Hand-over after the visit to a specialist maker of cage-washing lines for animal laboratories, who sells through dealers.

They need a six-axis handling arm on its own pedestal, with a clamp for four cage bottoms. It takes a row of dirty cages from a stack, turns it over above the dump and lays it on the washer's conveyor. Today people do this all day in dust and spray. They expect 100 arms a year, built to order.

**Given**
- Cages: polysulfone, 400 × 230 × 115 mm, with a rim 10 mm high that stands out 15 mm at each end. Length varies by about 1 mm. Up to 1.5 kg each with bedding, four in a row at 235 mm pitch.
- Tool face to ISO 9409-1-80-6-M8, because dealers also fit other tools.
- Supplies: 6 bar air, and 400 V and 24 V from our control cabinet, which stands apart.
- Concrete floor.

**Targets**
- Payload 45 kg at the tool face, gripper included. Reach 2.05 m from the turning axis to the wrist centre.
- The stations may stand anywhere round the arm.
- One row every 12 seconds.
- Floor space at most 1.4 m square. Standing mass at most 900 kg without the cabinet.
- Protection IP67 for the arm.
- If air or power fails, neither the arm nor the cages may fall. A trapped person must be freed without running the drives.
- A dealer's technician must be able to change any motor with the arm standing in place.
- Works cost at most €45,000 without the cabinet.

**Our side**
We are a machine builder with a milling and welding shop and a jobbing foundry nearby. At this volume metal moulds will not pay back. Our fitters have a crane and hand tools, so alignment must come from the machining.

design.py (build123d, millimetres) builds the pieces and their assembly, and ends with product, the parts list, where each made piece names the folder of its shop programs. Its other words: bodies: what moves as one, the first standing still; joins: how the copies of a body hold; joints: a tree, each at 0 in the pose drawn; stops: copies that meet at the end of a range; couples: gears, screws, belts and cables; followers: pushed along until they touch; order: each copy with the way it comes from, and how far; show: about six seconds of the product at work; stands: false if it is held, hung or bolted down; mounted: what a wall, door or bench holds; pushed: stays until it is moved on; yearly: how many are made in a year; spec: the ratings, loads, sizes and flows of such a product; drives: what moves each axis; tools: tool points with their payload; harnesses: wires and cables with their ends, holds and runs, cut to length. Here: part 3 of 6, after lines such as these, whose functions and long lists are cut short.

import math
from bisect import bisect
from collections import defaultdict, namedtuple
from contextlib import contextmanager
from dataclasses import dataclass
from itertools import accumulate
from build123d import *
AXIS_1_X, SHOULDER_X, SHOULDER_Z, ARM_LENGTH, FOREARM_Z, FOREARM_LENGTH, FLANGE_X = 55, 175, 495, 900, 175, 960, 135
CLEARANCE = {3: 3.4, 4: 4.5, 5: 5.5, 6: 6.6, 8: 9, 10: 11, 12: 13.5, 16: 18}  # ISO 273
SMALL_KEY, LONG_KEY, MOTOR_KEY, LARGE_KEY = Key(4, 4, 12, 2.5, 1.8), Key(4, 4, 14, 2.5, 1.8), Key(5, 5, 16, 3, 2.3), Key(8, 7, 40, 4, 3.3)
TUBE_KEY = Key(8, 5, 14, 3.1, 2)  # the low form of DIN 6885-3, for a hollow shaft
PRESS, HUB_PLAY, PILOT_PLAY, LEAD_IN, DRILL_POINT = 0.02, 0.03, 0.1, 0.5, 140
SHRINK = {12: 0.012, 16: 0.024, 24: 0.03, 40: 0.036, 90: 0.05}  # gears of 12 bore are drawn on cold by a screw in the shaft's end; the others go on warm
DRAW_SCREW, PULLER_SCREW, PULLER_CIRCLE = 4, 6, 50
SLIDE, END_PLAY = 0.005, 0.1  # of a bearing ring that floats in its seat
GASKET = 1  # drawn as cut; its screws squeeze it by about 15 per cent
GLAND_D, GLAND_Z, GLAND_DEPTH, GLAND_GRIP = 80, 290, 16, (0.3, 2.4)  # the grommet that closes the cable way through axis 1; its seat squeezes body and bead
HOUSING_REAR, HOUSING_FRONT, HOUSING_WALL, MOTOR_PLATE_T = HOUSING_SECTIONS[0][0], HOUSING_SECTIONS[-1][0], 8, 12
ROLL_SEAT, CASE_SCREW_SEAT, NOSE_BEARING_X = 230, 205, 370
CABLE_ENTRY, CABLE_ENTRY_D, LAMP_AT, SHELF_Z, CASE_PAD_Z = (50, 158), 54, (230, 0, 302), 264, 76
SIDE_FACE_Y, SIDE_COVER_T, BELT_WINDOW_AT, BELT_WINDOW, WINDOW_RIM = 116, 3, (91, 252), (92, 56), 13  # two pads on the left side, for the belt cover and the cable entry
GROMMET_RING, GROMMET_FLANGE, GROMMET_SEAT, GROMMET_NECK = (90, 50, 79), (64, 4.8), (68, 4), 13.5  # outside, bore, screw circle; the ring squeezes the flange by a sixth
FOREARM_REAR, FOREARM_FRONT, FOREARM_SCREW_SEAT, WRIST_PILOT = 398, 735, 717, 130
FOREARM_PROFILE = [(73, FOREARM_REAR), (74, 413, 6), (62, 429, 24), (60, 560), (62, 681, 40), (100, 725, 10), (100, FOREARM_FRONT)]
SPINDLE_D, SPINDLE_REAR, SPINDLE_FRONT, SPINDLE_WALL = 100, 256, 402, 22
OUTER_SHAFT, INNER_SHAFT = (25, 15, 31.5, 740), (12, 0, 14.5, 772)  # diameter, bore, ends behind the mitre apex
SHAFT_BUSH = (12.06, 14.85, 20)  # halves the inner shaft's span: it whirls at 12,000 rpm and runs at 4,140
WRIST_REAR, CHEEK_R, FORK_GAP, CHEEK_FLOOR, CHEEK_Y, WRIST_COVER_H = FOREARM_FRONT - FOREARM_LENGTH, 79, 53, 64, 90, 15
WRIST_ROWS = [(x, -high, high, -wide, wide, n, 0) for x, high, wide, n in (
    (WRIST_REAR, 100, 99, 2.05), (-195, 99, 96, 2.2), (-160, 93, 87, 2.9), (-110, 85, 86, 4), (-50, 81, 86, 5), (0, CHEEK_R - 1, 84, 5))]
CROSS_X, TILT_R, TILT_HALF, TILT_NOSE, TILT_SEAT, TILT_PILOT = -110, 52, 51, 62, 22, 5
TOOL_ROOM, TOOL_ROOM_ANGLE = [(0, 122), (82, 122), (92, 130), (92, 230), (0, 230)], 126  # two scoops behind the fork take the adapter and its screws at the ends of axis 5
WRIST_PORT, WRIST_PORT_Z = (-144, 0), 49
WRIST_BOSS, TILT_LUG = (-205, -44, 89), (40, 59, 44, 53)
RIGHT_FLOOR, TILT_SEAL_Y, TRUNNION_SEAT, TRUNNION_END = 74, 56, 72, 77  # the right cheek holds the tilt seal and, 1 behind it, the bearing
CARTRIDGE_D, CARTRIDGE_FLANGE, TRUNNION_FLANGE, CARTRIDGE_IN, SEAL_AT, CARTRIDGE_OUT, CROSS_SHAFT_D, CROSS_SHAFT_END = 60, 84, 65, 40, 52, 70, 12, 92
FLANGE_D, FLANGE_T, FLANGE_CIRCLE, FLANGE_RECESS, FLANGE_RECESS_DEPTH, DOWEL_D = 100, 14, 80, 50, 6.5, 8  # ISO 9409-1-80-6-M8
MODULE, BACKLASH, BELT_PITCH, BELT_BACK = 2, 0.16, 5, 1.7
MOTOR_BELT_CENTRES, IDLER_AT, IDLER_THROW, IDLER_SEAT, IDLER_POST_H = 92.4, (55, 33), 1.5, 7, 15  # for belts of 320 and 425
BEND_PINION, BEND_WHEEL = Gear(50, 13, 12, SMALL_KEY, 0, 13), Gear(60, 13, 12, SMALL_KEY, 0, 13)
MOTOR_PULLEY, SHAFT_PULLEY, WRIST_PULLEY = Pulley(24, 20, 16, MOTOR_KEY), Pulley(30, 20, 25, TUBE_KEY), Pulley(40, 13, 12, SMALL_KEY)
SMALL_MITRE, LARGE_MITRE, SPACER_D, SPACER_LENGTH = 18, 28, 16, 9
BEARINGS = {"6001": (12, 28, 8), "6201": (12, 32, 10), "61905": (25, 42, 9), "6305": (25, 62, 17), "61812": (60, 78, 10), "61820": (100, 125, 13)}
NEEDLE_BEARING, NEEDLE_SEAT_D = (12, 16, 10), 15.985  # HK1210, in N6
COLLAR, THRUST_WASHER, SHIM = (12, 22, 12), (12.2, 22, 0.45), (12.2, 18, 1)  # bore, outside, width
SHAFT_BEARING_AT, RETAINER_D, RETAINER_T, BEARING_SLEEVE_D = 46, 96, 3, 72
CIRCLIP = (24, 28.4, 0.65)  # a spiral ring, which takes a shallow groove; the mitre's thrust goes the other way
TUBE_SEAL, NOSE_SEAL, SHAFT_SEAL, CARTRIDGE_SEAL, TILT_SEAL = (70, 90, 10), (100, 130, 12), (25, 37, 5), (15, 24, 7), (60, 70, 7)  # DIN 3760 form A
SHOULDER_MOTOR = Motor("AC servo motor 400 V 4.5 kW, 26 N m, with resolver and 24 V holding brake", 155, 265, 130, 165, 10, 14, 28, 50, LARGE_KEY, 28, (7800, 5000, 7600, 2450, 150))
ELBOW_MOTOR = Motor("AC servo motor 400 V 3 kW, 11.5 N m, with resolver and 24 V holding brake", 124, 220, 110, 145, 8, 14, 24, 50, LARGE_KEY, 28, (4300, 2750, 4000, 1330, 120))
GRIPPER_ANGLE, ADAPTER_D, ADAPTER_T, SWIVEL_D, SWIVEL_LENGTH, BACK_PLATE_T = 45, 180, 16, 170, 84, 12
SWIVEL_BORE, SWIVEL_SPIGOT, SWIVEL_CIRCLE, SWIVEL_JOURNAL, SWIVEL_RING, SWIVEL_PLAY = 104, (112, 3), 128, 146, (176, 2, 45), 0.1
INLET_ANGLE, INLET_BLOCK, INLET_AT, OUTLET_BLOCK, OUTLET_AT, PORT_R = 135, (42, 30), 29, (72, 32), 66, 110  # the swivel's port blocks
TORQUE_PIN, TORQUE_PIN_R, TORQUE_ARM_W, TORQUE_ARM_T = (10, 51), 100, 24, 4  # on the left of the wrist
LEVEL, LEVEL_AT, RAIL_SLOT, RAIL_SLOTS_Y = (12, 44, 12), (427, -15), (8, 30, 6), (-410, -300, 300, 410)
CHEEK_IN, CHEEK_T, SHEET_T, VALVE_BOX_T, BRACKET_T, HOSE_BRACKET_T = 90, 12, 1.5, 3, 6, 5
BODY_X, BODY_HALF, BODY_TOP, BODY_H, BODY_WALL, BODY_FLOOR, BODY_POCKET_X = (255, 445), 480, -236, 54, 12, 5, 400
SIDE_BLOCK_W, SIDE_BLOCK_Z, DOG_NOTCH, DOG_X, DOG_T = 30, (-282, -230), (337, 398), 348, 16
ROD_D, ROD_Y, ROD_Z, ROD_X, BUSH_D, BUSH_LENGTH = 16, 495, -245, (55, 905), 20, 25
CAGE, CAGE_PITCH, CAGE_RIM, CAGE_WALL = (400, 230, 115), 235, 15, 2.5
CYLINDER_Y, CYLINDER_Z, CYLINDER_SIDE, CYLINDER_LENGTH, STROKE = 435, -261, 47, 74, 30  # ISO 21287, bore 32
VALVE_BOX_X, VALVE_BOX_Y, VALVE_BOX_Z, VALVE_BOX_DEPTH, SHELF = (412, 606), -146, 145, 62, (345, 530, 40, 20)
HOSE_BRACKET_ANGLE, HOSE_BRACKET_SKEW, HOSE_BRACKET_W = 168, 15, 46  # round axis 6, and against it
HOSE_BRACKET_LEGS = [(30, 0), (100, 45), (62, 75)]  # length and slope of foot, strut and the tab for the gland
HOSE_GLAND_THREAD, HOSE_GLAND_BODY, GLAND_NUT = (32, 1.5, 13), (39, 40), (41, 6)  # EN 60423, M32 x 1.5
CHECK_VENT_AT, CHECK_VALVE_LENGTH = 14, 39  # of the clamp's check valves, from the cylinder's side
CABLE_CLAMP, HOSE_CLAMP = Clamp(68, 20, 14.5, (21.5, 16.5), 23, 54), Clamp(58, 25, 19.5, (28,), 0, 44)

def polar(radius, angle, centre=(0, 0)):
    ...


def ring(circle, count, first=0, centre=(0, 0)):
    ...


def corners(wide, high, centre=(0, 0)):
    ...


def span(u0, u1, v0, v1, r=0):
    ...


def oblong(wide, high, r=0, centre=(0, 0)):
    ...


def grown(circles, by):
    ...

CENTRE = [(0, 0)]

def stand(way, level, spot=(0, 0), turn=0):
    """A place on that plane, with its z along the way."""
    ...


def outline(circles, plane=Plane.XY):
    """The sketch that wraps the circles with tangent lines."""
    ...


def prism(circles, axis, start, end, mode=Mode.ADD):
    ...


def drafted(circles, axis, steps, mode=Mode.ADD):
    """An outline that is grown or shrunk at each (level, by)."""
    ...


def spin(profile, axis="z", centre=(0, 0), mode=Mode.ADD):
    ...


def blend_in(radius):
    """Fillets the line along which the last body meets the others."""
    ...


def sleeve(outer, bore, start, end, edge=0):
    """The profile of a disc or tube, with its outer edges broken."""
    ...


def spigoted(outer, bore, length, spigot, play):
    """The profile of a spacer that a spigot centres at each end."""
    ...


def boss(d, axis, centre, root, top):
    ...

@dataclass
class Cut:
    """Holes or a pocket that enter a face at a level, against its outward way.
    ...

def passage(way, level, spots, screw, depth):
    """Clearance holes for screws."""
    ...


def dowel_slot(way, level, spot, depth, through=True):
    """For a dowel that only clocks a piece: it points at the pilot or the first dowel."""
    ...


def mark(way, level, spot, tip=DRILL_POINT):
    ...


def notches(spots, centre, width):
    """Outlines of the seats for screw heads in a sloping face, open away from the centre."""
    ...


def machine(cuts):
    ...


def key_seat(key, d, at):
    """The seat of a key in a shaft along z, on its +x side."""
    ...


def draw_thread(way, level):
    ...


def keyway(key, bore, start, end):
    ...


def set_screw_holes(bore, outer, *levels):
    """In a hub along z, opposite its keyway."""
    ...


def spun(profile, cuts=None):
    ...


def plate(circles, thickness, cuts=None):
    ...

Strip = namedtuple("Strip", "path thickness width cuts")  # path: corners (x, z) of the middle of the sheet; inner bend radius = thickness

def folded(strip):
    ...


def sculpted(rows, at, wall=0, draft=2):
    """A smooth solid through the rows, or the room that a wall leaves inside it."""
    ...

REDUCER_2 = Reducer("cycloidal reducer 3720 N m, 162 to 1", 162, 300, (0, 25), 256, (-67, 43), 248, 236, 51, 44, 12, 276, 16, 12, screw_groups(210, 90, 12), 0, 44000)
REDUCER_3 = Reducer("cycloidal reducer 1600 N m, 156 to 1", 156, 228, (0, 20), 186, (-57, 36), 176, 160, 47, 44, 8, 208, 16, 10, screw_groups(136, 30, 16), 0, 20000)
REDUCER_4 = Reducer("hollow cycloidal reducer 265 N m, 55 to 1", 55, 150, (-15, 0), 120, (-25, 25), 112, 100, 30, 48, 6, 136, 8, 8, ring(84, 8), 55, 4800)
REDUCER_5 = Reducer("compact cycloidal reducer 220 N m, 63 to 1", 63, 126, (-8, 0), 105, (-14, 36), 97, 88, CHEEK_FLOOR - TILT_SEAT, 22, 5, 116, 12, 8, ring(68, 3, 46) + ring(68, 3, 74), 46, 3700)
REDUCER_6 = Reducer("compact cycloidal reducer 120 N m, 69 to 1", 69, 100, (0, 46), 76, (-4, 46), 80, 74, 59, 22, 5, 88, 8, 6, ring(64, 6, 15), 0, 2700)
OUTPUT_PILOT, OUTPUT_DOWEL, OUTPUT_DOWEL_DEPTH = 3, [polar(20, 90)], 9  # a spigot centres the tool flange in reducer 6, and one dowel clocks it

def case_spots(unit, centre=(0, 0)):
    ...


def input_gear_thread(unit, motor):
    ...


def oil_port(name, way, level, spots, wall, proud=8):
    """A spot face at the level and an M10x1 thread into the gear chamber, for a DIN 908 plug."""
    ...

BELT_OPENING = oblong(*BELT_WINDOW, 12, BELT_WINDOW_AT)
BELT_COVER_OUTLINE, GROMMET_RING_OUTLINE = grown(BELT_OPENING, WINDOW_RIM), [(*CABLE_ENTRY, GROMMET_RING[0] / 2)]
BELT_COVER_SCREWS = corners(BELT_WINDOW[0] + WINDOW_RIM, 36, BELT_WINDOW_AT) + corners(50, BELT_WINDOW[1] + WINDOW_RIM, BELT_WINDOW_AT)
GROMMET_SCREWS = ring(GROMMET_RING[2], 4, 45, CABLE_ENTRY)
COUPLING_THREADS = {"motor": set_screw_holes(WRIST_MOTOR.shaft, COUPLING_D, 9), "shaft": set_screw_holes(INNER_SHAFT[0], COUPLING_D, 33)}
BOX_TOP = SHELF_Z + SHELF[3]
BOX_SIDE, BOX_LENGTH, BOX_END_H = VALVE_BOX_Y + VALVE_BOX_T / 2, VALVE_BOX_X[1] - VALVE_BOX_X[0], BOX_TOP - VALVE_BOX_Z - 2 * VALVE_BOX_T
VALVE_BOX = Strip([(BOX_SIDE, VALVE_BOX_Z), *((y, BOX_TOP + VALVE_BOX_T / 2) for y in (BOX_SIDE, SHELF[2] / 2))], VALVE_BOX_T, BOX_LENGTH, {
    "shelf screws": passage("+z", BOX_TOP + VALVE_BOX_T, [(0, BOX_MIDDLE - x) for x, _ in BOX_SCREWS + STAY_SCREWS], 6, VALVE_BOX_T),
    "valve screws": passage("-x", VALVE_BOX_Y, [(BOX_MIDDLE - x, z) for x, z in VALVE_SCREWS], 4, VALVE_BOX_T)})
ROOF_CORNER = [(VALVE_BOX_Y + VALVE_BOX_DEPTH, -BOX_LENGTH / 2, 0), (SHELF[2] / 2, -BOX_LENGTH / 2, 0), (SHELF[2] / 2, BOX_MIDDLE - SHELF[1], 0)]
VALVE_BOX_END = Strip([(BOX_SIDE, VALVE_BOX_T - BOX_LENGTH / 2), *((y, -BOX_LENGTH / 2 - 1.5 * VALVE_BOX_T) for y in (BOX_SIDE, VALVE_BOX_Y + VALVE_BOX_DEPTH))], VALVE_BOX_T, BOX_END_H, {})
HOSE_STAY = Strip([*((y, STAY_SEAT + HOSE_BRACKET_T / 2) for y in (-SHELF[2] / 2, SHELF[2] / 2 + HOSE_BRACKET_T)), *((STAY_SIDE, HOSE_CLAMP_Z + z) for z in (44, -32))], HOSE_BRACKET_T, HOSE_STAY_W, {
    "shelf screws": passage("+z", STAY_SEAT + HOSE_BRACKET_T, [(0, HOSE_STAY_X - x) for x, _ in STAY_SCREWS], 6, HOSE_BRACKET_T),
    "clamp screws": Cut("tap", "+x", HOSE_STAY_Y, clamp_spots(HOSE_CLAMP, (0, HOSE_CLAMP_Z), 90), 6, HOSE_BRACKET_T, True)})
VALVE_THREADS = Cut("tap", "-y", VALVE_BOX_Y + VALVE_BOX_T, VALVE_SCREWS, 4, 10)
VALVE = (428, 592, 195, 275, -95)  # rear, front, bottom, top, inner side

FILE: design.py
def make_valve_box():
    """Side, roof and front wall from one blank; the hoses enter at the rear, and the cables from below."""
    with BuildPart() as box:
        add(folded(VALVE_BOX))
        prism(ROOF_CORNER, "z", BOX_TOP, BOX_TOP + VALVE_BOX_T, Mode.SUBTRACT)
        add(Pos(0, 0, VALVE_BOX_Z + BOX_END_H / 2) * Rot(-90, 0, 0) * folded(VALVE_BOX_END))
    return box.part


def make_hose_stay():
    return folded(HOSE_STAY)


def make_valve_terminal():
    with BuildPart() as valve:
        prism(span(*VALVE[:4], 4), "y", VALVE_THREADS.level, VALVE[4])
        machine({"screws": VALVE_THREADS})
    return valve.part


def make_lamp():
    return spun([(0, -10), (4, -10), (4, 0), (12, 0), (12, 18), (7, 20), (7, 28), (11, 30), (11, 76), (9, 84), (4, 88), (0, 88)])


BELT_COVER_CUTS = {"screws": passage("+z", SIDE_COVER_T, BELT_COVER_SCREWS, 5, SIDE_COVER_T)}
BELT_GASKET_CUTS = {"opening": Cut("pocket", "+z", GASKET, BELT_OPENING, 0, GASKET), "screws": passage("+z", GASKET, BELT_COVER_SCREWS, 5, GASKET)}
GROMMET_RING_CUTS = {"opening": Cut("bore", "+z", SIDE_COVER_T, [CABLE_ENTRY], GROMMET_RING[1], SIDE_COVER_T, True), "screws": passage("+z", SIDE_COVER_T, GROMMET_SCREWS, 5, SIDE_COVER_T)}


def make_belt_cover():
    """Under it the belt of axis 5 is tried, and lifted off its pulleys. With motor 6, lantern and coupling drawn to the rear, the belt comes out over the inner shaft's end."""
    return plate(BELT_COVER_OUTLINE, SIDE_COVER_T, BELT_COVER_CUTS)


def make_belt_gasket():
    return plate(BELT_COVER_OUTLINE, GASKET, BELT_GASKET_CUTS)


def make_grommet_ring():
    return plate(GROMMET_RING_OUTLINE, SIDE_COVER_T, GROMMET_RING_CUTS)


def make_grommet():
    """The bore squeezes its slit shut, its bead catches behind the wall, and the ring clamps its flange."""
    r, ways, end = CABLE_ENTRY_D / 2, zip(ring(CABLE_CLAMP.apart, 2, 90), (CABLE_CLAMP.grooves[0], 11)), -GROMMET_NECK - 4.5
    body, bead = (r + over for over in GLAND_GRIP)
    rim, top = GROMMET_FLANGE[0] / 2, GROMMET_FLANGE[1]
    return spun([(0, end), (r - 1, end), (bead, end + 2.5), (bead, end + 3.5), (body, -GROMMET_NECK), (body, 0), (rim, 0), (rim, top), (0, top)],
                {d: Cut("bore", "+z", top, [spot], d, top - end) for spot, d in ways})


# ---------------------------------------------------------------- forearm and wrist
SPINDLE_SCREWS, WRIST_SCREWS = ring(52, 8, 22.5), ring(174, 8, 22.5)
SPINDLE_FACE = ROLL_SEAT + REDUCER_4.face
FOREARM_SPINDLE = [(REDUCER_4.carrier / 2 + LEAD_IN, SPINDLE_REAR), (53.5, SPINDLE_REAR), (54, SPINDLE_REAR + LEAD_IN), (54, NOSE_BEARING_X - 1), (53, NOSE_BEARING_X), (SPINDLE_D / 2, NOSE_BEARING_X),
           (SPINDLE_D / 2, SPINDLE_FRONT - 1.5), (SPINDLE_D / 2 - 0.7, SPINDLE_FRONT), (SHAFT_SEAL[1] / 2 + LEAD_IN, SPINDLE_FRONT), (SHAFT_SEAL[1] / 2, SPINDLE_FRONT - LEAD_IN),
           (SHAFT_SEAL[1] / 2, SPINDLE_FRONT - SHAFT_SEAL[2]), (17.5, SPINDLE_FRONT - SHAFT_SEAL[2]), (17.5, SPINDLE_FRONT - SPINDLE_WALL), (34.5, SPINDLE_FRONT - SPINDLE_WALL),
           (34.5, SPINDLE_FACE), (REDUCER_4.carrier / 2, SPINDLE_FACE), (REDUCER_4.carrier / 2, SPINDLE_REAR + LEAD_IN)]
SPINDLE_CUTS = {"reducer screws": Cut("tap", "-z", SPINDLE_FACE, REDUCER_4.out_spots, 8, 17), "tube screws": passage("+z", SPINDLE_FRONT, SPINDLE_SCREWS, 8, SPINDLE_WALL)}
FOREARM_ROOM = [(18, FOREARM_REAR), (18, 426), (48, 428), (54, 445), (52, 560), (54, 672), (56, 700), (57, FOREARM_FRONT + 4)]
FOREARM_CUTS = {
    "spindle seat": Cut("fit", "-x", FOREARM_REAR, CENTRE, SPINDLE_D + PILOT_PLAY, SPINDLE_FRONT - FOREARM_REAR),
    "mark": mark("-z", -73.5, (FOREARM_REAR + 5, 0), tip=118),
    "spindle screws": Cut("tap", "-x", SPINDLE_FRONT, SPINDLE_SCREWS, 8, 15),
    "spigot": Cut("bore", "+x", FOREARM_FRONT + 4, CENTRE, 206, 4, island=WRIST_PILOT - PILOT_PLAY),
    "wrist screws": passage("+x", FOREARM_FRONT, WRIST_SCREWS, 8, FOREARM_FRONT - FOREARM_SCREW_SEAT),
    "screw pockets": Cut("spot", "-x", 690, WRIST_SCREWS, 23, FOREARM_SCREW_SEAT - 690)}  # as wide as a tool of that reach


def make_forearm_spindle():
    return spun(FOREARM_SPINDLE, SPINDLE_CUTS)


def closed(line):
    with BuildPart() as solid:
        spin([(0, line[0][1]), *line, (0, line[-1][1])], "x")
    return solid.part


def forearm_tube_skin():
    return closed(FOREARM_PROFILE[:-1] + [(FOREARM_PROFILE[-1][0], FOREARM_FRONT + 4)])


def make_forearm_tube():
    with BuildPart() as tube:
        add(forearm_tube_skin())
        add(closed(FOREARM_ROOM), mode=Mode.SUBTRACT)
        machine(FOREARM_CUTS)
    return tube.part


CROSS, TILT_BEARING_Y = (CROSS_X, 0), RIGHT_FLOOR - BEARINGS["61812"][2]
COVER_OUTLINE, CHEEK_ROOM = [(0, 0, 75), (*CROSS, 65)], [(0, 0, 64), (*CROSS, 54)]
COVER_SCREWS = [polar(69.5, angle) for angle in (-95, -32, 32, 95)] + [polar(59.5, angle, CROSS) for angle in (100, 180, 260)]
CARTRIDGE_CIRCLE, RETAINER_X, RETAINER_SCREWS = 72, CROSS_X - SHAFT_BEARING_AT - BEARINGS["6305"][2], ring(84, 4, 45)
SLEEVE_SEAT_X, SLEEVE_SEAT_DEPTH = RETAINER_X + RETAINER_T, BEARINGS["6305"][2] + 0.5
FORK = [(-150, -120, 0), (100, -120, 0), (100, 120, 0), (-150, 120, 0), (-78, 0, -10)]
WRIST_CUTS = {
    "pilot": Cut("fit", "-x", WRIST_REAR, CENTRE, WRIST_PILOT, 5),
    "bearing face": Cut("bore", "-x", SLEEVE_SEAT_X - 10, CENTRE, RETAINER_D + 3, 10),
    "sleeve seat": Cut("fit", "-x", SLEEVE_SEAT_X, CENTRE, BEARING_SLEEVE_D, SLEEVE_SEAT_DEPTH),
    "retainer screws": Cut("tap", "-x", SLEEVE_SEAT_X, RETAINER_SCREWS, 5, 13),
    "idler screw": Cut("tap", "-y", -RIGHT_FLOOR, [(CROSS_X + IDLER_AT[0] + IDLER_THROW, IDLER_AT[1])], 5, 12),
    "mitre room": Cut("bore", "-x", SLEEVE_SEAT_X + SLEEVE_SEAT_DEPTH, CENTRE, 59.6, 28),
    "tube screws": Cut("tap", "-x", WRIST_REAR, WRIST_SCREWS, 8, 19),
    "left room": Cut("pocket", "+y", CHEEK_Y, CHEEK_ROOM, 0, CHEEK_Y - CHEEK_FLOOR),
    "right room": Cut("pocket", "-y", -CHEEK_Y, CHEEK_ROOM, 0, CHEEK_Y - RIGHT_FLOOR),
    "right cartridge face": Cut("bore", "-y", -RIGHT_FLOOR, [CROSS], CARTRIDGE_FLANGE + 2, RIGHT_FLOOR - CHEEK_FLOOR),
    "reducer seat": Cut("fit", "+y", CHEEK_FLOOR, CENTRE, REDUCER_5.body, CHEEK_FLOOR - FORK_GAP, True),
    "left cartridge seat": Cut("fit", "+y", CHEEK_FLOOR, [CROSS], CARTRIDGE_D + PILOT_PLAY, CHEEK_FLOOR + 1),
    "right cartridge seat": Cut("fit", "-y", -CHEEK_FLOOR, [CROSS], CARTRIDGE_D + PILOT_PLAY, CHEEK_FLOOR + 1),
    "tilt bearing seat": Cut("fit", "-y", -RIGHT_FLOOR, CENTRE, BEARINGS["61812"][1] + SLIDE, BEARINGS["61812"][2] + END_PLAY),  # reducer 5 locates the tilt body, and this ring floats
    "tilt seal seat": Cut("fit", "-y", -TILT_BEARING_Y, CENTRE, TILT_SEAL[1], TILT_BEARING_Y - TILT_SEAL_Y),
    "trunnion way": Cut("bore", "-y", -TILT_SEAL_Y, CENTRE, CARTRIDGE_D + 4, TILT_SEAL_Y - FORK_GAP, True),
    "reducer screws": Cut("tap", "+y", CHEEK_FLOOR, case_spots(REDUCER_5), 5, CHEEK_FLOOR - FORK_GAP, True),
    "left cartridge screws": Cut("tap", "+y", CHEEK_FLOOR, ring(CARTRIDGE_CIRCLE, 3, 60, CROSS), 5, 10),
    "right cartridge screws": Cut("tap", "-y", -CHEEK_FLOOR, ring(CARTRIDGE_CIRCLE, 3, 60, CROSS), 5, 10),
    "left cover screws": Cut("tap", "+y", CHEEK_Y, COVER_SCREWS, 4, 9),
    "right cover screws": Cut("tap", "-y", -CHEEK_Y, COVER_SCREWS, 4, 9),
    "mark": mark("+z", CHEEK_R, (0, -FORK_GAP - 5)),
    **oil_port("oil plug", "+z", WRIST_PORT_Z, [WRIST_PORT], 23),
    **oil_port("drain plug", "-z", -WRIST_PORT_Z, [WRIST_PORT], 23)}
WRIST_CUTS = {"left cover face": Cut("pocket", "+y", CHEEK_Y + 8, grown(COVER_OUTLINE, 2), 0, 8),
              "right cover face": Cut("pocket", "-y", -CHEEK_Y - 8, grown(COVER_OUTLINE, 2), 0, 8), **WRIST_CUTS}


def wrist_housing_skin():
    with BuildPart() as skin:
        add(sculpted(WRIST_ROWS, Plane.XZ))
        spin([(0, -85), (CHEEK_R - 2, -85, 14), (CHEEK_R + 1.5, 0), (CHEEK_R - 2, 85, 14), (0, 85)], "y")
        drafted(COVER_OUTLINE, "y", [(-CHEEK_Y - 3, 0), (0, 2), (CHEEK_Y + 3, 0)])
        drafted([(*WRIST_BOSS[::2], 6)], "y", [(WRIST_BOSS[1], 0), (-10, 1)])
    return skin.part


def wrist_housing_room():
    with BuildPart() as room:
        prism(FORK, "y", -FORK_GAP, FORK_GAP)
        add([Rot(0, 90 + side * TOOL_ROOM_ANGLE, 0) * spun(TOOL_ROOM) for side in (-1, 1)])
        spin([(0, WRIST_REAR), (62, WRIST_REAR), (62, -215), (70, -205), (66, -186), (50, -176), (26, -176), (25, CROSS_X), (0, CROSS_X)], "x")
        spin(sleeve(54, 0, -RIGHT_FLOOR - 5, 72), "y", CROSS)
        spin(sleeve(58, 0, -RIGHT_FLOOR - 5, 0), "y")
        spin(sleeve(REDUCER_5.body - 6, 0, 0, 70), "y")
        for side, floor in ((-1, RIGHT_FLOOR), (1, CHEEK_FLOOR)):
            drafted(CHEEK_ROOM, "y", [(side * (floor + 3), -4), (side * (CHEEK_Y + 3), -3)])
    return room.part


def make_wrist_housing():
    with BuildPart() as housing:
        add(wrist_housing_skin())
        add(wrist_housing_room(), mode=Mode.SUBTRACT)
        machine(WRIST_CUTS)
    return housing.part


WRIST_COVER_SEAT, COVER_DOME = 4, [(0, 0, 52), (-78, 0, 20)]
COVER_PLUGS, COVER_PLUG_SEAT = [(-84, 36), (18, 38)], 14  # to fill and drain the left cheek, and to try the belt in the right one
WRIST_COVER_CUTS = {"screw pockets": Cut("spot", "+z", WRIST_COVER_H, COVER_SCREWS, 8.5, WRIST_COVER_H - WRIST_COVER_SEAT), "screws": passage("-z", 0, COVER_SCREWS, 4, WRIST_COVER_SEAT),
                    **oil_port("plugs", "+z", COVER_PLUG_SEAT, COVER_PLUGS, 10, 2)}
WRIST_GASKET_CUTS = {"opening": Cut("pocket", "+z", GASKET, CHEEK_ROOM, 0, GASKET), "screws": passage("+z", GASKET, COVER_SCREWS, 4, GASKET)}

def wrist_cover_skin():
    with BuildPart() as cover:
        drafted(COVER_OUTLINE, "z", [(0, 0), (6, -0.3), (10, -6), (11, -16)])
        drafted(COVER_DOME, "z", [(9, 4), (WRIST_COVER_H, -4)])
        blend_in(6)
        for spot in COVER_PLUGS:
            boss(22, "z", spot, 8, COVER_PLUG_SEAT + 2)
    return cover.part


def wrist_cover_room():
    with BuildPart() as room:
        drafted(CHEEK_ROOM, "z", [(0, 0), (5, -1)])
        drafted(COVER_DOME, "z", [(4, -3), (WRIST_COVER_H - 6, -9)])
    return room.part


def make_wrist_cover():
    with BuildPart() as cover:
        add(wrist_cover_skin())
        add(wrist_cover_room(), mode=Mode.SUBTRACT)
        machine(WRIST_COVER_CUTS)
    return cover.part


def make_wrist_gasket():
    return plate(COVER_OUTLINE, GASKET, WRIST_GASKET_CUTS)


TRUNNION_SCREWS = ring(50, 4, 45)
GREASE_PORT, GREASE_PORTS = (0, -12), [("grease inlet", "+z", 1), ("grease outlet", "-z", -1)]
TILT_CUTS = {
    "reducer 5 room": Cut("bore", "+y", TILT_HALF, CENTRE, REDUCER_5.body + 2, TILT_HALF - TILT_SEAT - TILT_PILOT),
    "reducer 5 seat": Cut("fit", "+y", TILT_SEAT + TILT_PILOT, CENTRE, REDUCER_5.carrier, TILT_PILOT),
    "reducer 5 screws": Cut("tap", "+y", TILT_SEAT, REDUCER_5.out_spots, 8, 16),
    "trunnion seat": Cut("fit", "-y", -TILT_HALF, CENTRE, CARTRIDGE_D + PILOT_PLAY, TILT_HALF - CARTRIDGE_IN),
    "cross mitre room": Cut("bore", "-y", -CARTRIDGE_IN, CENTRE, 40, CARTRIDGE_IN + TILT_SEAT, True),
    "trunnion screws": Cut("tap", "-y", -CARTRIDGE_IN, TRUNNION_SCREWS, 5, 11),
    "reducer 6 pilot": Cut("fit", "+x", TILT_NOSE, CENTRE, REDUCER_6.body, 5),
    "mitre room": Cut("bore", "+x", TILT_NOSE - 5, CENTRE, 41, 48),
    "reducer 6 screws": Cut("tap", "+x", TILT_NOSE, case_spots(REDUCER_6), 5, 12),
    "mark of axis 5": mark("+z", TILT_R - 1, (0, 8 - TILT_HALF)),
    **{f"{name} way": Cut("drill", way, side * TILT_R, [GREASE_PORT], 9, 35) for name, way, side in GREASE_PORTS},
    **{name: Cut("tap", way, side * TILT_R, [GREASE_PORT], 10, 12, fine=1) for name, way, side in GREASE_PORTS}}


def tilt_body_skin():
    with BuildPart() as body:
        spin([(0, -TILT_HALF), (TILT_R - 2, -TILT_HALF, 3), (TILT_R, 0), (TILT_R - 2, TILT_HALF, 3), (0, TILT_HALF)], "y")
        spin([(0, 0), (47, 0), (REDUCER_6.outer / 2, 44), (REDUCER_6.outer / 2, TILT_NOSE), (0, TILT_NOSE)], "x")
        blend_in(2.5)
        drafted(span(*TILT_LUG, 2), "y", [(-9, -0.5), (0, 0), (9, -0.5)])  # calibration lug
    return body.part


def make_tilt_body():
    with BuildPart() as body:
        add(tilt_body_skin())
        machine(TILT_CUTS)
    return body.part


FLANGE_SCREWS, FLANGE_DOWEL = ring(FLANGE_CIRCLE, 6), [polar(FLANGE_CIRCLE / 2, 90)]
FLANGE_SPIGOT = REDUCER_6.bore - PILOT_PLAY
TOOL_FLANGE = [*sleeve(FLANGE_SPIGOT, 0, -FLANGE_T - OUTPUT_PILOT, 0, LEAD_IN)[:3], (FLANGE_SPIGOT / 2, -FLANGE_T), *sleeve(FLANGE_D, 0, -FLANGE_T, 0, LEAD_IN)[1:]]
TOOL_FLANGE_CUTS = {
    "recess": Cut("fit", "+z", 0, CENTRE, FLANGE_RECESS, FLANGE_RECESS_DEPTH),
    "screw heads": Cut("spot", "+z", 0, REDUCER_6.out_spots, 10.5, FLANGE_RECESS_DEPTH),  # sunk under the face, clear of the recess
    "screws": passage("+z", 0, REDUCER_6.out_spots, REDUCER_6.out_screw, FLANGE_T),
    "mark": mark("+y", FLANGE_D / 2, (0, 4 - FLANGE_T), tip=118),
    "reducer dowel": Cut("ream", "+z", -FLANGE_RECESS_DEPTH, OUTPUT_DOWEL, DOWEL_D, FLANGE_T - FLANGE_RECESS_DEPTH, True),
    "tool screws": Cut("tap", "+z", 0, FLANGE_SCREWS, 8, FLANGE_T, True),
    "dowel": Cut("ream", "+z", 0, FLANGE_DOWEL, DOWEL_D, 8)}


def make_tool_flange():
    return spun(TOOL_FLANGE, TOOL_FLANGE_CUTS)


# Cartridges, shafts and mitre gears have the apex of their mitre pair as origin.
RACE_R, RACE_IN, RACE_OUT = (BEARINGS["6001"][1] + SLIDE) / 2, CARTRIDGE_IN + BEARINGS["6001"][2], CARTRIDGE_OUT - BEARINGS["6001"][2]  # only the inner rings are pressed
TRACK_R, SEAL_R, SEAL_END = CARTRIDGE_SEAL[0] / 2, CARTRIDGE_SEAL[1] / 2, SEAL_AT + CARTRIDGE_SEAL[2]
SEAL_TRACK = (RACE_IN + 1.5, RACE_OUT - 1.5)  # the lip runs between the bearings, on the shaft's own collar, which has a taper at each end
CARTRIDGE_BORE = [(RACE_R, RACE_OUT - END_PLAY), (SEAL_R + LEAD_IN, RACE_OUT - END_PLAY), (SEAL_R, RACE_OUT - 1.5), (SEAL_R, SEAL_AT), (SEAL_R - 2, SEAL_AT), (SEAL_R - 2, RACE_IN),
                  (RACE_R, RACE_IN), (RACE_R, CARTRIDGE_IN + LEAD_IN), (RACE_R + LEAD_IN, CARTRIDGE_IN), (CARTRIDGE_D / 2 - LEAD_IN, CARTRIDGE_IN), (CARTRIDGE_D / 2, CARTRIDGE_IN + 1.5)]
CARTRIDGE = [*CARTRIDGE_BORE, (CARTRIDGE_D / 2, CHEEK_FLOOR), (CARTRIDGE_FLANGE / 2, CHEEK_FLOOR), (CARTRIDGE_FLANGE / 2, CARTRIDGE_OUT), (RACE_R + LEAD_IN, CARTRIDGE_OUT), (RACE_R, CARTRIDGE_OUT - LEAD_IN)]
TRUNNION = [*CARTRIDGE_BORE, (CARTRIDGE_D / 2, RIGHT_FLOOR), (TRUNNION_FLANGE / 2, RIGHT_FLOOR), (TRUNNION_FLANGE / 2, TRUNNION_END), (RACE_R + LEAD_IN, TRUNNION_END), (RACE_R, TRUNNION_END - LEAD_IN)]
TRUNNION_CUTS = {**{f"screw notch {k}": Cut("pocket", "+z", TRUNNION_END, notch, 0, TRUNNION_END - TRUNNION_SEAT) for k, notch in enumerate(notches(TRUNNION_SCREWS, CENTRE[0], 10), 1)},
                 "screws": passage("+z", TRUNNION_SEAT, TRUNNION_SCREWS, 5, TRUNNION_SEAT - CARTRIDGE_IN)}
CARTRIDGE_CUTS = {"screws": passage("+z", CARTRIDGE_OUT, ring(CARTRIDGE_CIRCLE, 3, 60), 5, CARTRIDGE_OUT - CHEEK_FLOOR)}
CROSS_SHAFT = [(0, 15), (5.5, 15), (6, 15.5), (6, RACE_IN), (TRACK_R - LEAD_IN, RACE_IN), *((TRACK_R, z) for z in SEAL_TRACK), (TRACK_R - LEAD_IN, RACE_OUT), (6, RACE_OUT),
               (6, CROSS_SHAFT_END - LEAD_IN), (5.5, CROSS_SHAFT_END), (0, CROSS_SHAFT_END)]
CROSS_JOURNALS = [(CROSS_SHAFT_D, CROSS_SHAFT[0][1], RACE_IN), (CROSS_SHAFT_D, RACE_OUT, CROSS_SHAFT_END)]
MITRE_KEY, LARGE_MITRE_KEY, SHAFT_MITRE_KEY, WHEEL_Y = 23.5, 31.5, 38.8, CARTRIDGE_OUT + SPACER_LENGTH
WHEEL_KEY, PULLEY_KEY, COUPLING_KEY = WHEEL_Y + 6.5, 724, 761
CROSS_SHAFT_CUTS = {"mitre key": key_seat(LONG_KEY, CROSS_SHAFT_D, MITRE_KEY), "wheel key": key_seat(SMALL_KEY, CROSS_SHAFT_D, WHEEL_KEY)}
PINION_SHAFT_CUTS = {**CROSS_SHAFT_CUTS, "mitre key": key_seat(LONG_KEY, CROSS_SHAFT_D, LARGE_MITRE_KEY), "draw thread": draw_thread("+z", CROSS_SHAFT_END)}
CIRCLIP_AT, OUTER_R, GROOVE_W = SHAFT_BEARING_AT + BEARINGS["6305"][2], OUTER_SHAFT[0] / 2, CIRCLIP[2] + 0.15
REAR_CIRCLIP_AT = FOREARM_LENGTH + CROSS_X - HOUSING_FRONT
JOURNAL_AT, JOURNAL_D = REAR_CIRCLIP_AT + GROOVE_W, 24.96  # the rear bearing slips over the pulley's journal, and is tight only on its own seat
CIRCLIP_GROOVES = [[(OUTER_R, z), (CIRCLIP[0] / 2, z), (CIRCLIP[0] / 2, z + GROOVE_W), (behind, z + GROOVE_W)] for z, behind in ((CIRCLIP_AT, OUTER_R), (REAR_CIRCLIP_AT, JOURNAL_D / 2))]
OUTER_SHAFT_PROFILE = [*sleeve(*OUTER_SHAFT, LEAD_IN)[:3], *CIRCLIP_GROOVES[0], *CIRCLIP_GROOVES[1], *sleeve(JOURNAL_D, OUTER_SHAFT[1], JOURNAL_AT, OUTER_SHAFT[3], LEAD_IN)[3:]]
INNER_SHAFT_PROFILE = [*sleeve(*INNER_SHAFT, LEAD_IN)[:3], (INNER_SHAFT[0] / 2, INNER_SHAFT[3] - 3), (INNER_SHAFT[0] / 2 - LEAD_IN, INNER_SHAFT[3]), (0, INNER_SHAFT[3])]  # its taper finds bush and needles
SHAFT_MIDDLE = sum(OUTER_SHAFT[2:]) / 2
SHAFT_BUSH_PROFILE = [*sleeve(SHAFT_BUSH[1], SHAFT_BUSH[0] + 1.4, 0, SHAFT_BUSH[2], 0.3), (SHAFT_BUSH[0] / 2, SHAFT_BUSH[2] - 0.7), (SHAFT_BUSH[0] / 2, 0.7)]
OUTER_SHAFT_CUTS = {"mitre key": key_seat(TUBE_KEY, OUTER_SHAFT[0], SHAFT_MITRE_KEY), "pulley key": key_seat(TUBE_KEY, OUTER_SHAFT[0], PULLEY_KEY),
                    "compound hole": Cut("drill", "+x", OUTER_R, [(0, SHAFT_MIDDLE)], 3, OUTER_R - OUTER_SHAFT[1] / 2 + 0.5, True)}
NEEDLE_SEATS = {way: Cut("drill", way, end, CENTRE, NEEDLE_SEAT_D, NEEDLE_BEARING[2], tip=118) for way, end in zip(("-z", "+z"), OUTER_SHAFT[2:])}
INNER_SHAFT_CUTS = {"mitre key": key_seat(LONG_KEY, INNER_SHAFT[0], MITRE_KEY), "coupling key": key_seat(LONG_KEY, INNER_SHAFT[0], COUPLING_KEY)}
SLEEVE_RACE_R, SLEEVE_SHOULDER_D, SLEEVE_PLAY = (BEARINGS["6305"][1] - PRESS / 2) / 2, 54, 0.07
BEARING_SLEEVE = [*sleeve(BEARING_SLEEVE_D - SLEEVE_PLAY, SLEEVE_SHOULDER_D, SHAFT_BEARING_AT - RETAINER_T, CIRCLIP_AT, LEAD_IN)[:3], ((BEARING_SLEEVE_D - SLEEVE_PLAY) / 2, CIRCLIP_AT - RETAINER_T),
                  (RETAINER_D / 2, CIRCLIP_AT - RETAINER_T), (RETAINER_D / 2, CIRCLIP_AT), (SLEEVE_RACE_R + LEAD_IN, CIRCLIP_AT), (SLEEVE_RACE_R, CIRCLIP_AT - LEAD_IN),
                  (SLEEVE_RACE_R, SHAFT_BEARING_AT), (SLEEVE_SHOULDER_D / 2, SHAFT_BEARING_AT)]
BEARING_SLEEVE_CUTS = {"screws": passage("+z", CIRCLIP_AT, RETAINER_SCREWS, 5, RETAINER_T)}
GEAR_SPACER = sleeve(SPACER_D, CROSS_SHAFT_D + 0.2, 0, SPACER_LENGTH, 0.3)
BEARING_RETAINER_OUTLINE = [(0, 0, RETAINER_D / 2)]  # takes the thrust of the shaft's mitre gear
BEARING_RETAINER_CUTS = {"opening": Cut("bore", "+z", RETAINER_T, CENTRE, 55, RETAINER_T, True), "screws": passage("+z", RETAINER_T, RETAINER_SCREWS, 5, RETAINER_T)}
IDLER_POST = [(0, 0), (8.5, 0), (8.5, IDLER_SEAT), (6, IDLER_SEAT), (6, IDLER_POST_H - 0.3), (5.7, IDLER_POST_H), (0, IDLER_POST_H)]
IDLER_POST_CUTS = {"screw": passage("+z", IDLER_POST_H, [(IDLER_THROW, 0)], 5, IDLER_POST_H)}  # off centre: the post swings about it to tension the belt


def make_bearing_sleeve():
    return spun(BEARING_SLEEVE, BEARING_SLEEVE_CUTS)


def make_shaft_bush():
    return spun(SHAFT_BUSH_PROFILE)


def make_circlip():
    with BuildPart() as circlip:
        spin(sleeve(CIRCLIP[1], CIRCLIP[0], 0, CIRCLIP[2]))
        prism(span(0, CIRCLIP[1], -1.5, 1.5), "z", 0, CIRCLIP[2], Mode.SUBTRACT)
    return circlip.part


def make_bearing_retainer():
    return plate(BEARING_RETAINER_OUTLINE, RETAINER_T, BEARING_RETAINER_CUTS)


def make_idler_post():
    return spun(IDLER_POST, IDLER_POST_CUTS)


def make_thrust_washer():
    return spun(sleeve(THRUST_WASHER[1], THRUST_WASHER[0], 0, THRUST_WASHER[2]))


def make_cartridge():
    return spun(CARTRIDGE, CARTRIDGE_CUTS)


def make_trunnion():
    return spun(TRUNNION, TRUNNION_CUTS)


def make_cross_shaft():
    return spun(CROSS_SHAFT, CROSS_SHAFT_CUTS)


def make_pinion_shaft():
    return spun(CROSS_SHAFT, PINION_SHAFT_CUTS)


def make_outer_shaft():
    return spun(OUTER_SHAFT_PROFILE, OUTER_SHAFT_CUTS | NEEDLE_SEATS)


def make_inner_shaft():
    return spun(INNER_SHAFT_PROFILE, INNER_SHAFT_CUTS)


def make_gear_spacer():
    return spun(GEAR_SPACER)


# ---------------------------------------------------------------- gears, pulleys and belts
def flank(teeth, heights):
    """(radius, half the tooth's angle) on a 20 degree involute, at heights in modules over the pitch circle."""
    pitch, pressure, involute = MODULE * teeth / 2, math.radians(20), lambda a: math.tan(a) - a
    at_base = (math.pi * MODULE - BACKLASH) / (4 * pitch) + involute(pressure)
    return [(r, math.degrees(at_base - involute(math.acos(min(1, pitch * math.cos(pressure) / r))))) for r in (pitch + MODULE * h for h in heights)]


def gear_blank(gear):
    tip, bore = MODULE * (gear.teeth / 2 + 1), (gear.bore - SHRINK[gear.bore]) / 2
    hub = [(gear.hub / 2, gear.width), (gear.hub / 2, gear.length)] if gear.hub else []
    return [(bore + LEAD_IN, 0), (tip, 0), (tip, gear.width), *hub, (bore + LEAD_IN, gear.length), (bore, gear.length - LEAD_IN), (bore, LEAD_IN)]


def gear_cuts(gear):
    """The gears in the left cheek lie too deep for a puller's claws."""
    return {"puller threads": Cut("tap", "+z", gear.width, ring(PULLER_CIRCLE, 2, 90), PULLER_SCREW, gear.width, True)} if gear in (BEND_PINION, BEND_WHEEL) else {}


def make_gear(gear):
    """A spur gear with a tooth and its keyway on +x."""
    step, side = 360 / gear.teeth, flank(gear.teeth, (-1.25, -0.8, 0, 1.1))
    near, far = [polar(r, half) for r, half in side], [polar(r, step - half) for r, half in side]
    with BuildPart() as wheel:
        spin(gear_blank(gear))
        with BuildSketch(mode=Mode.PRIVATE) as gap:
            with BuildLine():
                Polyline(near[1], near[0], far[0], far[1])
                ThreePointArc(*far[1:])
                Line(far[3], near[3])
                ThreePointArc(*near[1:])
            make_face()
        with BuildSketch():
            with PolarLocations(0, gear.teeth):
                add(gap.sketch)
        extrude(amount=gear.width, dir=(0, 0, 1), mode=Mode.SUBTRACT)
        keyway(gear.key, gear.bore, 0, gear.length)
        machine(gear_cuts(gear))
    return wheel.part


Mitre = namedtuple("Mitre", "teeth bore hub back screw recess key play")
MITRES = {"Small mitre gear": Mitre(SMALL_MITRE, CROSS_SHAFT_D, 26, CARTRIDGE_IN - SPACER_LENGTH, 26.5, 0, LONG_KEY, HUB_PLAY),
          "Large mitre gear": Mitre(LARGE_MITRE, CROSS_SHAFT_D, 26, CARTRIDGE_IN - 1, 35.5, 0, LONG_KEY, -SHRINK[CROSS_SHAFT_D]),
          "Shaft mitre gear": Mitre(LARGE_MITRE, OUTER_SHAFT[0], 36, SHAFT_BEARING_AT, 39, OUTER_SHAFT[2], TUBE_KEY, HUB_PLAY)}
PULLEYS = {"Motor pulley": MOTOR_PULLEY, "Shaft pulley": SHAFT_PULLEY, "Wrist pulley": WRIST_PULLEY}


def make_mitre_gear(mitre):
    """Teeth run to the apex at the origin; one of them and the keyway lie on +x."""
    teeth, bore, hub, back, screw, recess, key, play = mitre
    r, slant, virtual = MODULE * teeth / 2, math.sqrt(0.5), teeth * math.sqrt(2)
    inner, root = 0.77, (r - 1.25 * MODULE * slant, r + 1.25 * MODULE * slant)
    side = [polar(radius, half, (-MODULE * virtual / 2, 0)) for radius, half in flank(virtual, (-1.5, -0.6, 0, 0.5, 1))]
    heel = [Vector(r + u * slant, v, r - u * slant) for u, v in side + [(u, -v) for u, v in side[::-1]]]
    tooth = Solid.make_loft([Wire.make_polygon([p * share for p in heel]) for share in (inner + 0.01, 0.99)], ruled=True)
    with BuildPart() as gear:
        spin([((bore + play) / 2, root[1] * inner), (root[0] * inner, root[1] * inner), root, (hub / 2, root[1] + 2), (hub / 2, back), ((bore + play) / 2, back)])
        with PolarLocations(0, teeth):
            add(tooth)
        if recess:
            spin(sleeve(32, 0, 0, recess), mode=Mode.SUBTRACT)
        keyway(key, bore, 0, back)
        machine({"set screw": set_screw_holes(bore, hub, screw)})
    return gear.part


def pulley_radius(pulley):
    return pulley.teeth * BELT_PITCH / math.tau - 0.57  # HTD 5M


def pulley_thread(pulley):
    return set_screw_holes(pulley.bore, 2 * pulley_radius(pulley), pulley.width / 2)


HUB_THREADS = {**{name: [set_screw_holes(mitre.bore, mitre.hub, mitre.screw)] for name, mitre in MITRES.items()}, **{name: [pulley_thread(pulley)] for name, pulley in PULLEYS.items()},
               "Coupling": list(COUPLING_THREADS.values()), "Shaft collar": [set_screw_holes(*COLLAR[:2], COLLAR[2] / 2)],
               "Reducer 2 input": [input_gear_thread(REDUCER_2, SHOULDER_MOTOR)], "Reducer 3 input": [input_gear_thread(REDUCER_3, ELBOW_MOTOR)]}


def make_shaft_collar():
    return spun(sleeve(COLLAR[1], COLLAR[0] + HUB_PLAY, 0, COLLAR[2], LEAD_IN), {"set screw": HUB_THREADS["Shaft collar"][0]})


def make_pulley(pulley):
    r, bore, wide = pulley_radius(pulley), (pulley.bore + HUB_PLAY) / 2, pulley.width
    with BuildPart() as wheel:
        spin([(bore, 0), (r, 0), (r, wide - 1), (r + 3, wide - 1), (r + 3, wide), (bore, wide)])
        with BuildSketch():
            with PolarLocations(r - 0.6, pulley.teeth):
                Circle(1.55)
        extrude(amount=wide - 1, mode=Mode.SUBTRACT)
        keyway(pulley.key, pulley.bore, 0, wide)
        machine({"set screw": pulley_thread(pulley)})
    return wheel.part


def make_belt(first, second, apart, width, idler=None):
    """Its teeth are left off"""
    line = [(0, 0, pulley_radius(first) + 0.02), (apart, 0, pulley_radius(second) + 0.02)]
    if idler:
        line.append((*idler, -BEARINGS["6201"][1] / 2 - BELT_BACK - 0.02))
    with BuildPart() as belt:
        prism(grown(line, BELT_BACK), "z", 0, width)
        prism(line, "z", 0, width, Mode.SUBTRACT)
    return belt.part


# ---------------------------------------------------------------- gripper
# The drum behind the adapter is a rotary union with slip ring. The tilt body holds its ring still, so that axis 6 turns under the hose and its holder
SWIVEL_SCREWS, SWIVEL_DOWEL = ring(SWIVEL_CIRCLE, 6), [polar(SWIVEL_CIRCLE / 2, -90)]
ADAPTER = sleeve(ADAPTER_D, 0, -3, ADAPTER_T, 1)
ADAPTER_CUTS = {
    "flange seat": Cut("fit", "-z", -3, CENTRE, FLANGE_D + 0.06, 3),
    "screw heads": Cut("spot", "+z", ADAPTER_T, FLANGE_SCREWS, 15, 8),
    "flange screws": passage("+z", ADAPTER_T, FLANGE_SCREWS, 8, ADAPTER_T),
    "swivel screws": passage("+z", ADAPTER_T, SWIVEL_SCREWS, 8, ADAPTER_T + 3),
    "swivel seat": Cut("fit", "+z", ADAPTER_T, CENTRE, SWIVEL_SPIGOT[0], SWIVEL_SPIGOT[1] + 0.2),
    "flange dowel slot": dowel_slot("+z", ADAPTER_T, *FLANGE_DOWEL, ADAPTER_T),
    "swivel dowel slot": dowel_slot("+z", ADAPTER_T, *SWIVEL_DOWEL, 10, through=False)}
SWIVEL_SHAFT_CUTS = {
    "adapter screws": Cut("tap", "-z", 0, SWIVEL_SCREWS, 8, 18),
    "plate screws": Cut("tap", "+z", SWIVEL_LENGTH, SWIVEL_SCREWS, 8, 20),
    "adapter dowel": Cut("ream", "-z", 0, SWIVEL_DOWEL, DOWEL_D, 9),
    "plate dowel": Cut("ream", "+z", SWIVEL_LENGTH, SWIVEL_DOWEL, DOWEL_D, 9)}
HOSE_BRACKET_SCREWS = ring(22, 2, 90)
HOSE_SEAT = Rot(0, 0, HOSE_BRACKET_ANGLE) * stand("+x", SWIVEL_RING[0] / 2 + 3, (0, 26), HOSE_BRACKET_SKEW - 90)
INLET_FACE = Rot(0, 0, INLET_ANGLE) * stand("+x", PORT_R, (0, INLET_AT))
SWIVEL_RING_CUTS = {"bracket screws": Cut("tap", "+z", 0, HOSE_BRACKET_SCREWS, 6, 11, frame=HOSE_SEAT)}
TORQUE_ARM_ROOT = (REDUCER_6.outer / 2 + 3, TORQUE_ARM_W / 2 + 4)
TORQUE_ARM_OUTLINE = [(0, 0, REDUCER_6.outer / 2), (TORQUE_ARM_ROOT[0], -TORQUE_ARM_ROOT[1], -4), (TORQUE_PIN_R + 2, 0, TORQUE_ARM_W / 2), (*TORQUE_ARM_ROOT, -4)]
TORQUE_ARM_CUTS = {"way for the carrier": Cut("bore", "+z", TORQUE_ARM_T, CENTRE, REDUCER_6.carrier + 2, TORQUE_ARM_T, True),
                   "screws": passage("+z", TORQUE_ARM_T, case_spots(REDUCER_6), REDUCER_6.screw, TORQUE_ARM_T),
                   "slot": Cut("pocket", "+z", TORQUE_ARM_T, [(TORQUE_PIN_R + by, 0, TORQUE_PIN[0] / 2 + 0.25) for by in (-2, 2)], 0, TORQUE_ARM_T)}
BACK_PLATE_SPAN, BACK_PLATE_SCREWS = (-84, 104), (-55, 10, 75)
BACK_PLATE_OUTLINE = span(-CHEEK_IN, CHEEK_IN, *BACK_PLATE_SPAN)
BACK_PLATE_CUTS = {
    "way to the flange screws": Cut("bore", "-z", 0, CENTRE, 100, BACK_PLATE_T, True),
    "swivel seat": Cut("fit", "-z", 0, CENTRE, SWIVEL_SPIGOT[0], SWIVEL_SPIGOT[1] + 0.2),
    "swivel dowel slot": dowel_slot("-z", 0, *SWIVEL_DOWEL, 10, through=False),
    "swivel screws": passage("-z", 0, SWIVEL_SCREWS, 8, BACK_PLATE_T),
    **{f"cheek screws {way}": Cut("tap", way, side * CHEEK_IN, [(v, BACK_PLATE_T / 2) for v in BACK_PLATE_SCREWS], 6, 14) for way, side in (("+x", 1), ("-x", -1))}}
HOSE_BRACKET_LINE = list(accumulate(HOSE_BRACKET_LEGS, lambda point, leg: polar(*leg, point), initial=(-12, HOSE_BRACKET_T / 2)))
GLAND_SEAT = Pos(HOSE_BRACKET_LINE[-1][0], 0, HOSE_BRACKET_LINE[-1][1]) * Rot(0, 180 - HOSE_BRACKET_LEGS[-1][1], 0) * Pos(HOSE_BRACKET_W / 2, 0, HOSE_BRACKET_T / 2)
HOSE_BRACKET = Strip(HOSE_BRACKET_LINE, HOSE_BRACKET_T, HOSE_BRACKET_W, {
    "screws": passage("+z", HOSE_BRACKET_T, HOSE_BRACKET_SCREWS, 6, HOSE_BRACKET_T),
    "gland": Cut("drill", "+z", 0, CENTRE, HOSE_GLAND_THREAD[0] + 0.5, HOSE_BRACKET_T, True, frame=GLAND_SEAT)})


def make_adapter():
    return spun(ADAPTER, ADAPTER_CUTS)


def make_swivel_shaft():
    with BuildPart() as shaft:
        spin(spigoted(SWIVEL_D, SWIVEL_BORE, SWIVEL_LENGTH, SWIVEL_SPIGOT, PILOT_PLAY))
        spin(sleeve(SWIVEL_RING[0], SWIVEL_JOURNAL - SWIVEL_PLAY, 0, SWIVEL_RING[2] + SWIVEL_PLAY), mode=Mode.SUBTRACT)
        prism(oblong(*OUTLET_BLOCK, 4, (0, OUTLET_AT)), "y", SWIVEL_JOURNAL / 2, PORT_R)
        machine(SWIVEL_SHAFT_CUTS)
    return shaft.part


def make_swivel_ring():
    with BuildPart() as stator:
        spin(sleeve(SWIVEL_RING[0], SWIVEL_JOURNAL, *SWIVEL_RING[1:], 1))
        extrude(outline(oblong(*INLET_BLOCK, 3), Plane(INLET_FACE)), amount=-28)
        extrude(outline(oblong(22, 42, 3), Plane(HOSE_SEAT)), amount=-9)
        prism([(SWIVEL_RING[0] / 2 - 2, 0, 10), (TORQUE_PIN_R, 0, 9)], "z", SWIVEL_RING[1] + 2, SWIVEL_RING[1] + 16)
        spin(sleeve(TORQUE_PIN[0], 0, SWIVEL_RING[1] + 3 - TORQUE_PIN[1], SWIVEL_RING[1] + 4, 1), "z", (TORQUE_PIN_R, 0))
        machine(SWIVEL_RING_CUTS)
    return stator.part


def make_torque_arm():
    return plate(TORQUE_ARM_OUTLINE, TORQUE_ARM_T, TORQUE_ARM_CUTS)


def make_back_plate():
    return plate(BACK_PLATE_OUTLINE, BACK_PLATE_T, BACK_PLATE_CUTS)


def make_hose_bracket():
    return folded(HOSE_BRACKET)


def make_hose_gland():
    (thread, _, stub), (d, length), bore = HOSE_GLAND_THREAD, HOSE_GLAND_BODY, HOSE_CLAMP.grooves[0]
    with BuildPart() as gland:
        with BuildSketch():
            RegularPolygon(GLAND_NUT[0] / 2, 6, major_radius=False)
        extrude(amount=GLAND_NUT[1])
        spin([(0, -stub), (thread / 2, -stub), (thread / 2, 1), (d / 2, 1), (d / 2, length - 10, 8), (d / 2 - 3, length), (0, length)])
        spin(sleeve(bore, 0, -stub, length), mode=Mode.SUBTRACT)
    return gland.part


def slanted(along, up):
    """(x, z) in the gripper's frame of a point given along axis 6 from the wrist centre, and square to it."""
    return polar(up, 90 - GRIPPER_ANGLE, polar(along, -GRIPPER_ANGLE))


BACK_PLATE_AT = FLANGE_X + ADAPTER_T + SWIVEL_LENGTH
HOOD_LEGS = [(78, -26), (86, -56)]  # length and slope of the hood's two faces
HOOD_LINE = list(accumulate(HOOD_LEGS, lambda point, leg: polar(*leg, point), initial=slanted(BACK_PLATE_AT, 116)))
HOOD_FACES = [Pos(x, 0, z) * Rot(0, -slope, 0) * Pos(length / 2, 0, 0) for (x, z), (length, slope) in zip(HOOD_LINE, HOOD_LEGS)]
CHEEK_MIDDLE, CHEEK_FEET, TIE_MOUNT_AT, TIE_BRIDGE = CHEEK_IN + CHEEK_T / 2, (275, 320, 365), (200, -172), 13
CHEEK_STAYS, STAY_D = [(305, -142), (199, -222)], 16
CHEEK_STAY_CUTS = {f"screw {way}": Cut("tap", way, side * CHEEK_IN, CENTRE, 8, 20) for way, side in (("-z", -1), ("+z", 1))}
CHEEK_OUTLINE = [(*point, 0) for point in ((130, BODY_TOP), (396, BODY_TOP), *HOOD_LINE[::-1], slanted(BACK_PLATE_AT, -72))]
CHEEK_CUTS = {
    "back plate screws": passage("+y", CHEEK_T / 2, [slanted(BACK_PLATE_AT + BACK_PLATE_T / 2, v) for v in BACK_PLATE_SCREWS], 6, CHEEK_T),
    "stay screws": passage("+y", CHEEK_T / 2, CHEEK_STAYS, 8, CHEEK_T),
    "tie mount": Cut("tap", "-y", -CHEEK_T / 2, [TIE_MOUNT_AT], 4, CHEEK_T, True),
    "body screws": Cut("tap", "-z", BODY_TOP, [(x, 0) for x in CHEEK_FEET], 6, 14),
    **{f"hood screw {k + 1}": Cut("tap", "+z", 0, CENTRE, 4, 10, frame=face) for k, face in enumerate(HOOD_FACES)}}
HOOD_BEND = HOOD_LEGS[1][1] - HOOD_LEGS[0][1]
HOOD = Strip([polar(SHEET_T / 2, HOOD_LEGS[0][1] + 90, HOOD_LINE[0]),
              polar(SHEET_T / 2 / math.cos(math.radians(HOOD_BEND / 2)) + 0.02, HOOD_LEGS[0][1] + HOOD_BEND / 2 + 90, HOOD_LINE[1]),
              polar(SHEET_T / 2, HOOD_LEGS[1][1] + 90, HOOD_LINE[2])], SHEET_T, 2 * (CHEEK_IN + CHEEK_T) + 4,
             {f"screws {k + 1}": Cut("drill", "+z", 2, ring(2 * CHEEK_MIDDLE, 2, 90), CLEARANCE[4], 3, True, frame=face) for k, face in enumerate(HOOD_FACES)})


def make_gripper_cheek():
    with BuildPart() as cheek:
        prism(CHEEK_OUTLINE, "y", -CHEEK_T / 2, CHEEK_T / 2)
        machine(CHEEK_CUTS)
    return cheek.part


def make_cheek_stay():
    return spun(sleeve(STAY_D, 0, -CHEEK_IN, CHEEK_IN), CHEEK_STAY_CUTS)


def make_hood():
    return folded(HOOD)


BODY_BOTTOM, BODY_INSIDE, RIB_Y = BODY_TOP - BODY_H, BODY_X[0] + BODY_WALL, (CHEEK_IN - 4, CHEEK_IN + 24)
LID_SCREWS = [(x, y) for x in (BODY_X[0] + 6, BODY_POCKET_X + 6) for y in (-165, 165)]
LID_Y = (CHEEK_IN + CHEEK_T + 4 + BODY_HALF) / 2
BLOCK_SCREWS = [(x, -274) for x in (290, 420)]
BAR_SCREWS = [(side * CAGE_PITCH, ROD_Z) for side in (-1, 1)]
CYLINDER_SCREWS = corners(32.5, 32.5)
MANIFOLD_AT, SWITCH_ENTRY = (-178, -262), (-385, -256)
GRIPPER_BODY_OUTLINE = span(*BODY_X, -BODY_HALF, BODY_HALF)
GRIPPER_BODY_CUTS = {
    **{f"{name} bay": Cut("pocket", "+z", BODY_TOP, span(BODY_INSIDE, BODY_POCKET_X, *ends, 10), 0, BODY_H - BODY_FLOOR)
       for name, ends in (("right", (BODY_WALL - BODY_HALF - 2, -RIB_Y[1])), ("middle", (-RIB_Y[0], RIB_Y[0])), ("left", (RIB_Y[1], BODY_HALF - BODY_WALL + 2)))},
    **{f"{name} dog notch": Cut("pocket", "+z", BODY_TOP, oblong(DOG_NOTCH[1] - DOG_NOTCH[0], 60, 10, (sum(DOG_NOTCH) / 2, side * (BODY_HALF - 12))), 0, 42) for name, side in (("right", -1), ("left", 1))},
    **{f"{name} hose notch": Cut("pocket", "+z", BODY_TOP, oblong(28, 60, 10, (342.5, side * 100)), 0, 40) for name, side in (("right", -1), ("left", 1))},
    **{f"rail slot at {y}": Cut("pocket", "+z", BODY_TOP, oblong(*RAIL_SLOT[:2], 3.5, (LEVEL_AT[0], y)), 0, RAIL_SLOT[2]) for y in RAIL_SLOTS_Y},
    "lid screws": Cut("tap", "+z", BODY_TOP, [(x, y + side * LID_Y) for side in (-1, 1) for x, y in LID_SCREWS], 4, 10),
    "cheek screws": passage("+z", BODY_TOP, [(x, side * CHEEK_MIDDLE) for side in (-1, 1) for x in CHEEK_FEET], 6, BODY_H),
    "cylinder screws": passage("-x", BODY_X[0], [(side * CYLINDER_Y + u, CYLINDER_Z + v) for side in (-1, 1) for u, v in CYLINDER_SCREWS], 6, BODY_WALL),
    "hose entries": Cut("drill", "-x", BODY_X[0], ring(32, 2, 0, MANIFOLD_AT) + [SWITCH_ENTRY], 24, BODY_WALL, True),
    "manifold screws": Cut("tap", "-x", BODY_X[0], ring(84, 2, 0, MANIFOLD_AT), 5, BODY_WALL, True),
    "bar screws": Cut("tap", "+x", BODY_X[1], BAR_SCREWS, 8, 19),
    **{f"block screws {way}": Cut("tap", way, side * BODY_HALF, BLOCK_SCREWS, 6, 12) for way, side in (("-y", -1), ("+y", 1))}}


def make_gripper_body():
    with BuildPart() as body:
        prism(GRIPPER_BODY_OUTLINE, "z", BODY_BOTTOM, BODY_TOP)
        machine(GRIPPER_BODY_CUTS)
    return body.part


GRIPPER_LID_OUTLINE = span(BODY_X[0], BODY_POCKET_X + 12, LID_Y + 1 - BODY_HALF, BODY_HALF - LID_Y - 1, 2)
CYLINDER_PORTS = (14, CYLINDER_LENGTH - 9)  # to open and to close the clamp
LID_CUTS = {"screws": passage("+z", SHEET_T, LID_SCREWS, 4, SHEET_T),
            "way to the vent": Cut("drill", "+z", SHEET_T, [(BODY_INSIDE + CYLINDER_PORTS[1], CYLINDER_Y - CYLINDER_SIDE / 2 - CHECK_VENT_AT - LID_Y)], 16, SHEET_T, True)}  # for a fingertip
